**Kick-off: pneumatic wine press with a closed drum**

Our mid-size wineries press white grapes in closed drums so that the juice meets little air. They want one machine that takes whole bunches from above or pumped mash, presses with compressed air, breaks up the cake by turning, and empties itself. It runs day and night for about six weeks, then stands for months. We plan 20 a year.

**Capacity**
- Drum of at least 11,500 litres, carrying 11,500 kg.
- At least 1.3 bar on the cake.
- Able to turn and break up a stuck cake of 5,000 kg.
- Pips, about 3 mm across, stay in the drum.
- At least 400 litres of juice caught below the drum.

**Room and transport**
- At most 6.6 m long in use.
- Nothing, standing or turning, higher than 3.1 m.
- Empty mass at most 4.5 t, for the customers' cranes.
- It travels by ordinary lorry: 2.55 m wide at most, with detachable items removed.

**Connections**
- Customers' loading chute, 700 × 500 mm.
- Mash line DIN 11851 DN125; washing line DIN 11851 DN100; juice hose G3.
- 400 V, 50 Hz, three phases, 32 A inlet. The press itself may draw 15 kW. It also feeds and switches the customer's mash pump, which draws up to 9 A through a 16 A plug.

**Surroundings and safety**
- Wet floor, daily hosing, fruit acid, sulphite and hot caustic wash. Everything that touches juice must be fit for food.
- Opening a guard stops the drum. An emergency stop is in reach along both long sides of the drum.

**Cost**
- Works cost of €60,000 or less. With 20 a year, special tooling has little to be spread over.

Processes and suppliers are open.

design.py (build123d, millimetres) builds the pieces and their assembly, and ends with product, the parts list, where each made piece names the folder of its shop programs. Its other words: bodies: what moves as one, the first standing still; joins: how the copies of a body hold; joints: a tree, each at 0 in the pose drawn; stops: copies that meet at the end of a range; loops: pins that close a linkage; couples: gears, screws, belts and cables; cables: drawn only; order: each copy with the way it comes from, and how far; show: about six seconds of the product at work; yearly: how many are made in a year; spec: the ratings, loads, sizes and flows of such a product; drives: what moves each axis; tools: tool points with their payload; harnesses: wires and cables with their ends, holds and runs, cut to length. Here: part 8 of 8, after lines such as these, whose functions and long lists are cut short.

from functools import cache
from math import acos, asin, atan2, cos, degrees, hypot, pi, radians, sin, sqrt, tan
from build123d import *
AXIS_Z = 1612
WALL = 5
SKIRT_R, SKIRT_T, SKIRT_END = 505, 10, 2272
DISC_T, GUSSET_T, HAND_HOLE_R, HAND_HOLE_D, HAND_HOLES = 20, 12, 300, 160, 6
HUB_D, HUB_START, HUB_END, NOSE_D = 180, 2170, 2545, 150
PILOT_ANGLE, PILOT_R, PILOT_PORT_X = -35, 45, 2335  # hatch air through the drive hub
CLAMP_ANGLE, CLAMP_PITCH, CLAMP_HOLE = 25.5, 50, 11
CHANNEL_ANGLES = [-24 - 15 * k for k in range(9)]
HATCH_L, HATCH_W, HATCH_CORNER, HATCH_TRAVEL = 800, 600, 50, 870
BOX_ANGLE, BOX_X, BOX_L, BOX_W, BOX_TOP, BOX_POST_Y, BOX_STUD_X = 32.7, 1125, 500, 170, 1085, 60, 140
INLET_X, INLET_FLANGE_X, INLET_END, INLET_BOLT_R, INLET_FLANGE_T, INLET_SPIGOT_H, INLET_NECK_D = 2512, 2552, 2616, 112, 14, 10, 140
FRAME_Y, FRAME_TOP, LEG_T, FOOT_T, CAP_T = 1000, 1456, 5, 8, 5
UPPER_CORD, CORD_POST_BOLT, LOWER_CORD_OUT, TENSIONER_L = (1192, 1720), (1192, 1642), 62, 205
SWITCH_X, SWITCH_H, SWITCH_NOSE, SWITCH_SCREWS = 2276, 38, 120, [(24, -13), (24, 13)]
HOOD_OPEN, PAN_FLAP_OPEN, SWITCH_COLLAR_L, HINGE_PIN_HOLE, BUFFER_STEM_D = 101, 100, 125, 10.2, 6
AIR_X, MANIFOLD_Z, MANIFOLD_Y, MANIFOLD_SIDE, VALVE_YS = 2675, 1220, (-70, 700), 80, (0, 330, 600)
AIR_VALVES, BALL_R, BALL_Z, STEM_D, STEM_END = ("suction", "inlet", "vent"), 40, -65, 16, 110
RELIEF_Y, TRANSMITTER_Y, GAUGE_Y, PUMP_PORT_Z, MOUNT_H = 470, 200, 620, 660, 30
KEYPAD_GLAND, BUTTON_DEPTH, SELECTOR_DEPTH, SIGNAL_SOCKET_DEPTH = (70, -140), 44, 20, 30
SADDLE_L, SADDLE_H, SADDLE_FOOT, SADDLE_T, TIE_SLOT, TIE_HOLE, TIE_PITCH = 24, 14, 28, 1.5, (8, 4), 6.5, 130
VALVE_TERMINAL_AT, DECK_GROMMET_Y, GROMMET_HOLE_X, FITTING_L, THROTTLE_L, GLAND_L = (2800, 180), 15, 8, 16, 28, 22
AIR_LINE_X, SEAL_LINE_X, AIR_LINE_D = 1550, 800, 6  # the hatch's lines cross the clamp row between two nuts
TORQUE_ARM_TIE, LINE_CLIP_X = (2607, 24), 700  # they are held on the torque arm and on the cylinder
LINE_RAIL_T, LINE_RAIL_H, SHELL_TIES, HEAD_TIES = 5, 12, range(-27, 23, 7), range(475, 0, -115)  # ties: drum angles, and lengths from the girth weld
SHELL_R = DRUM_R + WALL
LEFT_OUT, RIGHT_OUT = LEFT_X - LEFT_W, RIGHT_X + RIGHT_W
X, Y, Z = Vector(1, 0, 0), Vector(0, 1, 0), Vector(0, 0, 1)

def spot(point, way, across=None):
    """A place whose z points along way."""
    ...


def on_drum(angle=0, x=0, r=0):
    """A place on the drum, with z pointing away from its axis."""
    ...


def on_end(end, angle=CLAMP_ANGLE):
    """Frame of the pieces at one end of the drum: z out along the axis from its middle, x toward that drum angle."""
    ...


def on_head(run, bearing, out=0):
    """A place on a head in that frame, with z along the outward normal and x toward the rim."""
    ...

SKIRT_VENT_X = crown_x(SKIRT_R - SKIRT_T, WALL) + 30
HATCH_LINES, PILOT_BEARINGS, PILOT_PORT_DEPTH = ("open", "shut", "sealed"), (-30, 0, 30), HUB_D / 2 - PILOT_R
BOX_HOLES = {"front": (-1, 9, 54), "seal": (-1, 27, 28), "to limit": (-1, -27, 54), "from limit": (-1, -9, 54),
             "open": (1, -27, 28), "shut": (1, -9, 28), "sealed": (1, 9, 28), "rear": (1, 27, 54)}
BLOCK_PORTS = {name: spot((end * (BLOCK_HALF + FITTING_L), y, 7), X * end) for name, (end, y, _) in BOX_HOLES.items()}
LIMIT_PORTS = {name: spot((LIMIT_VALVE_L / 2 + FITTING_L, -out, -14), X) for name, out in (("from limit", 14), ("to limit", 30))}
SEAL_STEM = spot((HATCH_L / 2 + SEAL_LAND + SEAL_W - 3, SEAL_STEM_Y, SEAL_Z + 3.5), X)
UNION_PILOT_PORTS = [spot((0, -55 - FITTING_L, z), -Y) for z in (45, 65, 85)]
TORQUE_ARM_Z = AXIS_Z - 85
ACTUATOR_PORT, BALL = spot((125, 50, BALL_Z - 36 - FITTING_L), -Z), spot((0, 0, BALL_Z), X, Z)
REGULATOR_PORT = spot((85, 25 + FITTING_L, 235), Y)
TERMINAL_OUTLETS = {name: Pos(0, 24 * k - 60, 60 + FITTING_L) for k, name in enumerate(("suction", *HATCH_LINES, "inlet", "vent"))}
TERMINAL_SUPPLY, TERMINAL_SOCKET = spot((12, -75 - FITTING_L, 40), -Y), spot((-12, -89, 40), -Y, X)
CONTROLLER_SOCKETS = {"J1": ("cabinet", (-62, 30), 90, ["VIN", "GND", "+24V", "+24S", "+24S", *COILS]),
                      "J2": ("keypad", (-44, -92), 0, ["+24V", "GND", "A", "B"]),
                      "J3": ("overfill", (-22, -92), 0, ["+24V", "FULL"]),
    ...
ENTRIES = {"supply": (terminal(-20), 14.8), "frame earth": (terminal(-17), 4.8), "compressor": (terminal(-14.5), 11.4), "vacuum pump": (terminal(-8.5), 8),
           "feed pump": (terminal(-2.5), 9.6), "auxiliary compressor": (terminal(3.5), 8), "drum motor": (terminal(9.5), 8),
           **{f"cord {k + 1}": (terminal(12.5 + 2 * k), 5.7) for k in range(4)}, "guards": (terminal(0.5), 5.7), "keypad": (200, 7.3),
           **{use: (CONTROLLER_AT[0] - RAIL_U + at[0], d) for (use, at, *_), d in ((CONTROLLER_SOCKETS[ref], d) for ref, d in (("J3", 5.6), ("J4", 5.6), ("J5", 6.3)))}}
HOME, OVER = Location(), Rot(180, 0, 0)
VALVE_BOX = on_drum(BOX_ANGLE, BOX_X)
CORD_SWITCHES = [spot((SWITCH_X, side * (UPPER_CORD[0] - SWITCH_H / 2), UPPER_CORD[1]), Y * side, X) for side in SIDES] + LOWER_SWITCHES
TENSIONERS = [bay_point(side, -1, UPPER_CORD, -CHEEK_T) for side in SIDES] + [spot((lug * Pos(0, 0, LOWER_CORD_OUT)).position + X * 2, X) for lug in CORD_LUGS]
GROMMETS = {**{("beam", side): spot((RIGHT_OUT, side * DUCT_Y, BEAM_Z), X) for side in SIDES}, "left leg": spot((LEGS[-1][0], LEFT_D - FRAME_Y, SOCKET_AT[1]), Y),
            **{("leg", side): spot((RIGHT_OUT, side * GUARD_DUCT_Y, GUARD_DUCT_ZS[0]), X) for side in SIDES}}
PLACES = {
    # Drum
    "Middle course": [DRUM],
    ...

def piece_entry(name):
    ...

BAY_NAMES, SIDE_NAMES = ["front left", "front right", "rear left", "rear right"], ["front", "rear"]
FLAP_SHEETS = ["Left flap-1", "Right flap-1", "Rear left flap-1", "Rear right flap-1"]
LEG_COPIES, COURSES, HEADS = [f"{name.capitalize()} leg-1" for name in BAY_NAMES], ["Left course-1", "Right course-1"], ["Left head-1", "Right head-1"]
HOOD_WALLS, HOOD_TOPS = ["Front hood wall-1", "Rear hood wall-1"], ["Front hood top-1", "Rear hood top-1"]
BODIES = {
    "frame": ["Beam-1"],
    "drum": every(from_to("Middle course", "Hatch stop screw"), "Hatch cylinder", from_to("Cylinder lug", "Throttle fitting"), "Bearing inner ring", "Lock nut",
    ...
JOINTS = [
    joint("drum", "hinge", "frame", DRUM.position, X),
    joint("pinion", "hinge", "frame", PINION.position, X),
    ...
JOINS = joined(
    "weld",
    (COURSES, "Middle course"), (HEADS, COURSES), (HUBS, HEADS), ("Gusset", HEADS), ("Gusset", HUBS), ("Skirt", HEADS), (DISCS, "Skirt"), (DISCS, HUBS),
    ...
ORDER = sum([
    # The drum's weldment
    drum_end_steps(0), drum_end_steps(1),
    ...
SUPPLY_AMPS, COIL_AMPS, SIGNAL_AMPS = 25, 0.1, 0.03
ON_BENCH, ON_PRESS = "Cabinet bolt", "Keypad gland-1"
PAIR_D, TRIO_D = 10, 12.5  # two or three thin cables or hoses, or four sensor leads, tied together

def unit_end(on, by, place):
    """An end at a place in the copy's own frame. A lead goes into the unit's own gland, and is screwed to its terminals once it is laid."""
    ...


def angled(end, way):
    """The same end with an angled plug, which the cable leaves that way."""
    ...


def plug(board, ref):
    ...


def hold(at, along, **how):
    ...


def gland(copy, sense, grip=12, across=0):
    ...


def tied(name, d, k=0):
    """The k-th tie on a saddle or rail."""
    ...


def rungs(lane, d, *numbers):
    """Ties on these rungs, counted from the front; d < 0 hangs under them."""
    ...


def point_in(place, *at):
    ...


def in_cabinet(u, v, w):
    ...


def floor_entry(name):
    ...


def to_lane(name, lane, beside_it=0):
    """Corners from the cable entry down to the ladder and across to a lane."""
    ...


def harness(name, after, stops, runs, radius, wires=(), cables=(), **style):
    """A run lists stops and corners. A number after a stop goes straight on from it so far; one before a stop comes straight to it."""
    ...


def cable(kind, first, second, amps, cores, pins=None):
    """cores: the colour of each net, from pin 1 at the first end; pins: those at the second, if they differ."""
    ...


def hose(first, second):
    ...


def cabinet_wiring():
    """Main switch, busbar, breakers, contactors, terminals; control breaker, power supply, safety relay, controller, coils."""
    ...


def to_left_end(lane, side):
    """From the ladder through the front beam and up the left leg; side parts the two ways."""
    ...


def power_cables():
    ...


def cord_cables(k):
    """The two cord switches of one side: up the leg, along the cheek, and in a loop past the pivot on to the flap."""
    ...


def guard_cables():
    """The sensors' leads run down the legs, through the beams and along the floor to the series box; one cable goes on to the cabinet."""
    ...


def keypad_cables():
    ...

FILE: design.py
def signal_cables():
    colours = ("brown", "white", "green", "yellow", "grey", "pink", "blue", "red")

    def cores(ref, shades=colours):
        return dict(zip(CONTROLLER_SOCKETS[ref][3], shades))

    def to_floor(ref, lane, beside_it=0):
        use = CONTROLLER_SOCKETS[ref][0]
        return [ref, 55, in_cabinet(ENTRIES[use][0], 170, 80), 50, f"{ref} entry", *to_lane(use, lane, beside_it)]

    def from_board(*refs):
        return {key: stop for ref in refs for key, stop in ((ref, plug("Controller board", ref)), (f"{ref} entry", floor_entry(CONTROLLER_SOCKETS[ref][0])))}

    def sensor(name, k, ref, kind, d, stops, corners, shades, pins):
        stops |= {"gland": gland(f"Sensor gland-{k + 1}", -1), "board": plug("Controller board", ref)}
        return harness(name, ON_BENCH, stops, [["sensor", *corners, "manifold", 70, 48, "gland", 95, "board"]], 7 * d,
                       cables=[cable(kind, "board", "sensor", SIGNAL_AMPS, cores(ref, shades), pins)])
    ladder, valve_ties, top = rungs("signals", PAIR_D, 2, 1, 0), rungs("valves", ENTRIES["valves"][1], 5), FRAME_TOP + SADDLE_H + 12
    sockets = {f"socket {ref}": unit_end(f"Signal socket-{k + 1}", "lead", OVER * Pos(0, 0, SIGNAL_SOCKET_DEPTH)) for k, ref in enumerate(("J3", "J4"))}
    return [harness("Cables of signal sockets", ON_BENCH, from_board("J3", "J4") | ladder | sockets | {"saddle": tied("left end", PAIR_D)},
                    [[*to_floor("J3", "signals", 3), "rung 2"], [*to_floor("J4", "signals", -3), "rung 2"],
                     [*ladder, *to_left_end("signals", 1), point_in(GROMMETS["left leg"], 0, 0, 45) + X * 7, 70, "saddle"], *[["saddle", 25, 25, key] for key in sockets]], 35,
                    cables=[cable("2x0.75 cable", ref, f"socket {ref}", SIGNAL_AMPS, cores(ref)) for ref in ("J3", "J4")]),
            harness("Cable of valve terminal", ON_BENCH,
                    from_board("J5") | valve_ties | {"deck": gland("Deck grommet-1", 1, -2, -GROMMET_HOLE_X), "valves": unit_end("Valve terminal", "M12 8", TERMINAL_SOCKET)},
                    [[*to_floor("J5", "valves"), *valve_ties, 58, "deck", 42, "valves"]], 30,
                    cables=[cable("8x0.25 cable", "J5", "valves", 0.3, cores("J5"))]),
            sensor("Cable of transmitter", 0, "J6", "2x0.34 screened cable", 5.1,
                   {"sensor": angled(unit_end("Pressure transmitter", "M12 4", spot((0, 0, 66), Z, Y)), -X), "below": tied("transmitter", 5.1), "manifold": tied("transmitter", 5.1, 1)},
                   [45, 60, "below"], ("brown", "blue"), (1, 3)),
            sensor("Cable of drum sensor", 1, "J7", "3x0.34 cable", 4.7,
                   {"sensor": unit_end("Drum sensor", "M12 4", OVER * Pos(0, 0, 80)), **{f"head {k}": tied("cross head", 4.7, k) for k in range(2)}, "manifold": tied("drum sensor", 4.7)},
                   [70, "head 0", "head 1", 45, Vector(RIGHT_OUT + 32, 22, top), Vector(RIGHT_OUT + 32, 22, top - 100), 45], ("brown", "blue", "black"), (1, 3, 4))]


def air_lines():
    """Regulator, valve terminal, actuators; and for the hatch: union, hub, valve block, cylinder and seal."""
    def line(name, after, first, corners, second, **holds):
        return harness(name, after, {"from": first, "to": second, **holds}, [["from", *corners, "to"]], 40, cables=[hose("from", "to")])

    def outlet(name):
        return unit_end("Valve terminal", "fitting", TERMINAL_OUTLETS[name])

    def block_port(name):
        return unit_end("Hatch valve block", "fitting", BLOCK_PORTS[name])

    def in_box(x, y, z):
        return point_in(VALVE_BOX, x, y, SHELL_R + z)

    def through_box(name):
        """Corners from a port of the valve block out through its hole."""
        end, y, z = BOX_HOLES[name]
        return [15, *[in_box(end * (BOX_L / 2 + past), y, z) for past in (-22, 18)]]

    def on_shell(angle, x):
        return on_drum(angle, x, SHELL_R + on_rail_back).position

    def along_rail(ties):
        return [item for tie in ties for item in (30, tie, 30)][1:-1]
    on_rail_back = LINE_RAIL_H + TRIO_D / 2 + 1
    ladder, ways, hub = rungs("air", -AIR_LINE_D, 4, 5), HATCH_LINES, on_end(1, PILOT_ANGLE)
    throttles = [unit_end(f"Throttle fitting-{k}", "fitting", Pos(0, 0, THROTTLE_L)) for k in (1, 2)]
    out = [line("Air supply", ON_BENCH, unit_end("Auxiliary compressor", "fitting", REGULATOR_PORT),
                [310, 85, *ladder, 67, "deck", 42], unit_end("Valve terminal", "fitting", TERMINAL_SUPPLY), **ladder, deck=gland("Deck grommet-1", 1, -2, GROMMET_HOLE_X))]
    out += [line(f"Pilot line of {name} valve", ON_BENCH, outlet(name), [rise, 141 - rise - 30], unit_end(f"Air valve-{k + 1}", "fitting", ACTUATOR_PORT))
            for k, (name, rise) in enumerate(zip(AIR_VALVES, (50, 70, 40)))]
    stops = {way: outlet(way) for way in ways} | {f"union {way}": unit_end("Union housing", "fitting", at) for way, at in zip(ways, UNION_PILOT_PORTS)}
    under_arm = Vector(*TORQUE_ARM_TIE, TORQUE_ARM_Z) + (5, 0, -6 - TRIO_D / 2)
    stops |= {"saddle": tied("hatch lines", TRIO_D), "arm": hold(under_arm, Y, tie="Torque arm-1")}
    runs = [["saddle", 90, *[Vector(under_arm.X, y, z) for y, z in ((55, FRAME_TOP - 110), (-8, FRAME_TOP - 30))], 32, "arm"],
            *[run for way in ways for run in ([way, 120, 80, "saddle"], ["arm", 87, 40, f"union {way}"])]]
    out += [harness("Hatch lines to union", ON_BENCH, stops, runs, 40, cables=[hose(way, f"union {way}") for way in ways])]
    heads = {f"head {k}": Plane(hub * on_head(run, 0, WALL + on_rail_back)) for k, run in enumerate(HEAD_TIES)}
    shells = {f"shell {k}": Plane(on_drum(angle, AIR_LINE_X, SHELL_R + on_rail_back)) for k, angle in enumerate(SHELL_TIES)}
    stops = {way: unit_end(f"Hub fitting-{k + 1}", "fitting", Pos(0, 0, FITTING_L)) for k, way in enumerate(ways)} | {f"block {way}": block_port(way) for way in ways}
    stops |= {"disc": tied("disc", TRIO_D)} | {key: hold(at.origin, at.x_dir, tie="Head line rail-1") for key, at in heads.items()}
    stops |= {key: hold(at.origin, -at.y_dir, tie="Shell line rail-1") for key, at in shells.items()}
    runs = [["disc", 95, *[point_in(hub, r, 0, x) for r, x in ((HAND_HOLE_R, SKIRT_END - 70), (SKIRT_R - 70, SKIRT_VENT_X), (SKIRT_R + 40, SKIRT_VENT_X))], 40,
             *along_rail(heads), on_shell(PILOT_ANGLE, AIR_LINE_X), 60, *along_rail(shells)]]
    runs += [run for way in ways for run in (
        [way, 20, 25, "disc"], [list(shells)[-1], 60, in_box(AIR_LINE_X - BOX_X, *BOX_HOLES[way][1:]), *through_box(way)[::-1], f"block {way}"])]
    out += [harness("Hatch lines on drum", "Hub fitting", stops, runs, 45, cables=[hose(way, f"block {way}") for way in ways])]
    post = {f"post {k}": tied("rail post", AIR_LINE_D, k) for k in range(2)}
    return out + [line("Line to cylinder's rear", "Throttle fitting", block_port("rear"), [*through_box("rear"), 40], throttles[1]),
                  line("Line to cylinder's front", "Throttle fitting", block_port("front"), [*through_box("front"), 40, "clip", 40, 50], throttles[0], clip=gland("Line clip-1", 1, 0)),
                  *[line(f"Line {name} valve", "Throttle fitting", block_port(name), [*through_box(name), 60], unit_end("Limit valve", "fitting", at)) for name, at in LIMIT_PORTS.items()],
                  line("Line to hatch seal", "Hub fitting", block_port("seal"), [*through_box("seal"), on_shell(31, SEAL_LINE_X), on_shell(CLAMP_ANGLE - 1, SEAL_LINE_X), on_shell(17.5, SEAL_LINE_X), *post, 25, 25],
                       unit_end("Hatch seal", "fitting", SEAL_STEM * Pos(0, 0, 55)), **post)]


def cord(k, left, right):
    start, end = (TENSIONERS[k] * Pos(0, 0, TENSIONER_L)).position, (CORD_SWITCHES[k] * Pos(-SWITCH_NOSE, 0, SWITCH_H / 2)).position
    return {"d": 5, "finish": "#b5352c plastic", "through": [[left, list(start), list(X)], [right, list(end), list(X)]]}


product = {
    "name": "Pneumatic wine press, closed drum, 13,000 L",
    "yearly": 20,
    "pieces": {name: piece_entry(name) for name in PLACES},
    "bodies": BODIES,
    "joins": JOINS,
    "joints": JOINTS,
    "loops": [{"between": [f"{name} strut rod", f"{name} flap"], "at": list(PLACES["Gas strut rod"][k].position), "axis": list(X)} for k, name in enumerate(BAY_NAMES)],
    "stops": [{"joint": "hatch", "at": 0, "between": ["Leaf end-1", "Hatch stop-3"]},
              {"joint": "hatch", "at": HATCH_TRAVEL, "between": ["Leaf drive end-1", "Hatch stop-1"]},
              *[{"joint": f"{name} flap", "at": 0, "between": [FLAP_SHEETS[k], f"Guard sill-{k + 1}"]} for k, name in enumerate(BAY_NAMES)],
              *[{"joint": f"{name} hood", "at": 0, "between": [HOOD_WALLS[k], "Door keeper-1"]} for k, name in enumerate(SIDE_NAMES)],
              *[{"joint": f"{name} hood", "at": HOOD_OPEN, "between": [f"Hood buffer-{k + 1}", LEG_COPIES[2 * k + 1]]} for k, name in enumerate(SIDE_NAMES)],
              {"joint": "pan flap", "at": 0, "between": ["Pan flap-1", "Rubber buffer-1"]}],
    "couples": [{"follows": "pinion", "drive": "drum", "between": ["Chain pinion-1", "Chain wheel-1"], "belt": "Chain-1"}],
    # Hatch: 6 bar on the rod's side of a 50 piston.
    "drives": [{"joint": "drum", "by": ["Gear motor-1", "Gear motor shaft-1"], "rated": 25000, "peak": 40000, "speed": 6, "brake": True},
               {"joint": "hatch", "by": ["Hatch cylinder-1", "Hatch piston rod-1"], "rated": 990, "peak": 1170, "speed": 100, "brake": False},
               *[{"joint": f"{name} valve", "by": [f"Air valve-{k + 1}", f"Valve ball-{k + 1}"], "rated": 30, "peak": 45, "speed": 90, "brake": False} for k, name in enumerate(AIR_VALVES)]],
    "tools": [{"on": "Middle course-1", "at": [0, 0, AXIS_Z], "payload_kg": 13000}],

    # Supply: 400 V 50 Hz, three phases with neutral and earth, 32 A, from the inlet by 5x6 to the main switch. Control: 24 V 5 A from the power supply.
    # Each by a motor breaker and a contactor: drum motor 3 kW 6.4 A (reversing; 4x1.5; the brake lifts with the motor's voltage), compressor 7.5 kW 14.5 A (4x4),
    # vacuum pump 2.2 kW 4.7 A (4x1.5), auxiliary compressor 0.55 kW 1.5 A (4x1.5), feed pump socket (4x2.5).
    # Controller: five valve coils 24 V 2 W and the hatch's pressure switch (8x0.25), transmitter (2x0.34), drum sensor (3x0.34), two signal sockets (2x0.75), keypad (10x0.25).
    # It opens the inlet valve only while that switch reports the hatch shut and sealed.
    # Safety relay, two channels: seven guard sensors (4x0.34) by their series box (4x0.5), four cord switches (4x0.5) and the stop button, in series by the terminals' jumpers.
    # One contact cuts the coils of all contactors and valves, so that the drum is vented; the other drops the drum's line contactor.
    # The start button resets it, through the mirror contacts of the drum's three contactors.
    "harnesses": [*cabinet_wiring(), *power_cables(), cord_cables(0), cord_cables(1), *guard_cables(), *keypad_cables(), *signal_cables(), *air_lines()],
    "cables": [cord(0, "frame", "frame"), cord(1, "frame", "frame"), cord(2, "front left flap", "front right flap"), cord(3, "rear left flap", "rear right flap")],
    "order": ORDER,
    "show": [{"move": {"hatch": HATCH_TRAVEL}, "seconds": 1}, {"move": {"drum": -180 - CHANNEL_ANGLES[4]}, "seconds": 0.8},  # shut, and turn the channels down
             {"move": {"vent valve": 90, "inlet valve": 90}, "seconds": 0.3}, {"move": {"inlet valve": 0, "suction valve": 90}, "seconds": 0.3},  # press, and draw the membrane back
             {"move": {"drum": -360}, "seconds": 1.5, "steady": True},  # crumble
             {"move": {"hatch": 0}, "seconds": 1}, {"move": {"drum": -720}, "seconds": 2, "steady": True}],  # empty
    "spec": {"size": [5925, 2715, 2720], "grams": 4025000,
             "volts": 400, "watts": 12800, "ip": 54,
             "mates": [["Pan outlet-1", "G3"], ["Inlet socket-1", "DIN 11851 DN125"], ["Cleaning port-1", "DIN 11851 DN100"],
                       ["Relief socket-1", "G1 port"], ["Transmitter socket-1", "G1/4 port"], ["Sensor bracket-1", "sensor bracket M18"], ["Keypad fascia-1", "22 hole"]],
             "flows": [{"of": "air", "bar": 1.5, "in": [AIR_X, VALVE_YS[1], PUMP_PORT_Z], "out": [HUB_START + 10, 0, AXIS_Z], "bore": 40,
                        "open": {"inlet valve": 90, "vent valve": 90}, "shut": {"inlet valve": 0, "vent valve": 90}},
                       {"of": "air", "bar": 0.25, "in": [HUB_START + 10, 0, AXIS_Z], "out": [AIR_X, VALVE_YS[0], PUMP_PORT_Z], "bore": 40,
                        "open": {"suction valve": 90, "vent valve": 90}, "shut": {"suction valve": 0, "vent valve": 90}},
                       {"of": "grape must", "bar": 1.5, "in": [10 - INLET_END, 0, AXIS_Z], "out": [-HUB_START - 10, 0, AXIS_Z], "bore": 120}],
             "loads": [{"in": "Middle course-1", "bar": 1.5}, {"on": "Leaf plate-1", "newtons": 72000, "way": [0, 0, 1]}, {"joint": "drum", "newton_metres": 25000}],
             "work": [{"drive": "hatch", "by": "fluid", "out": "hatch", "travel": HATCH_TRAVEL, "newtons": 400, "rated": 990}]},
}
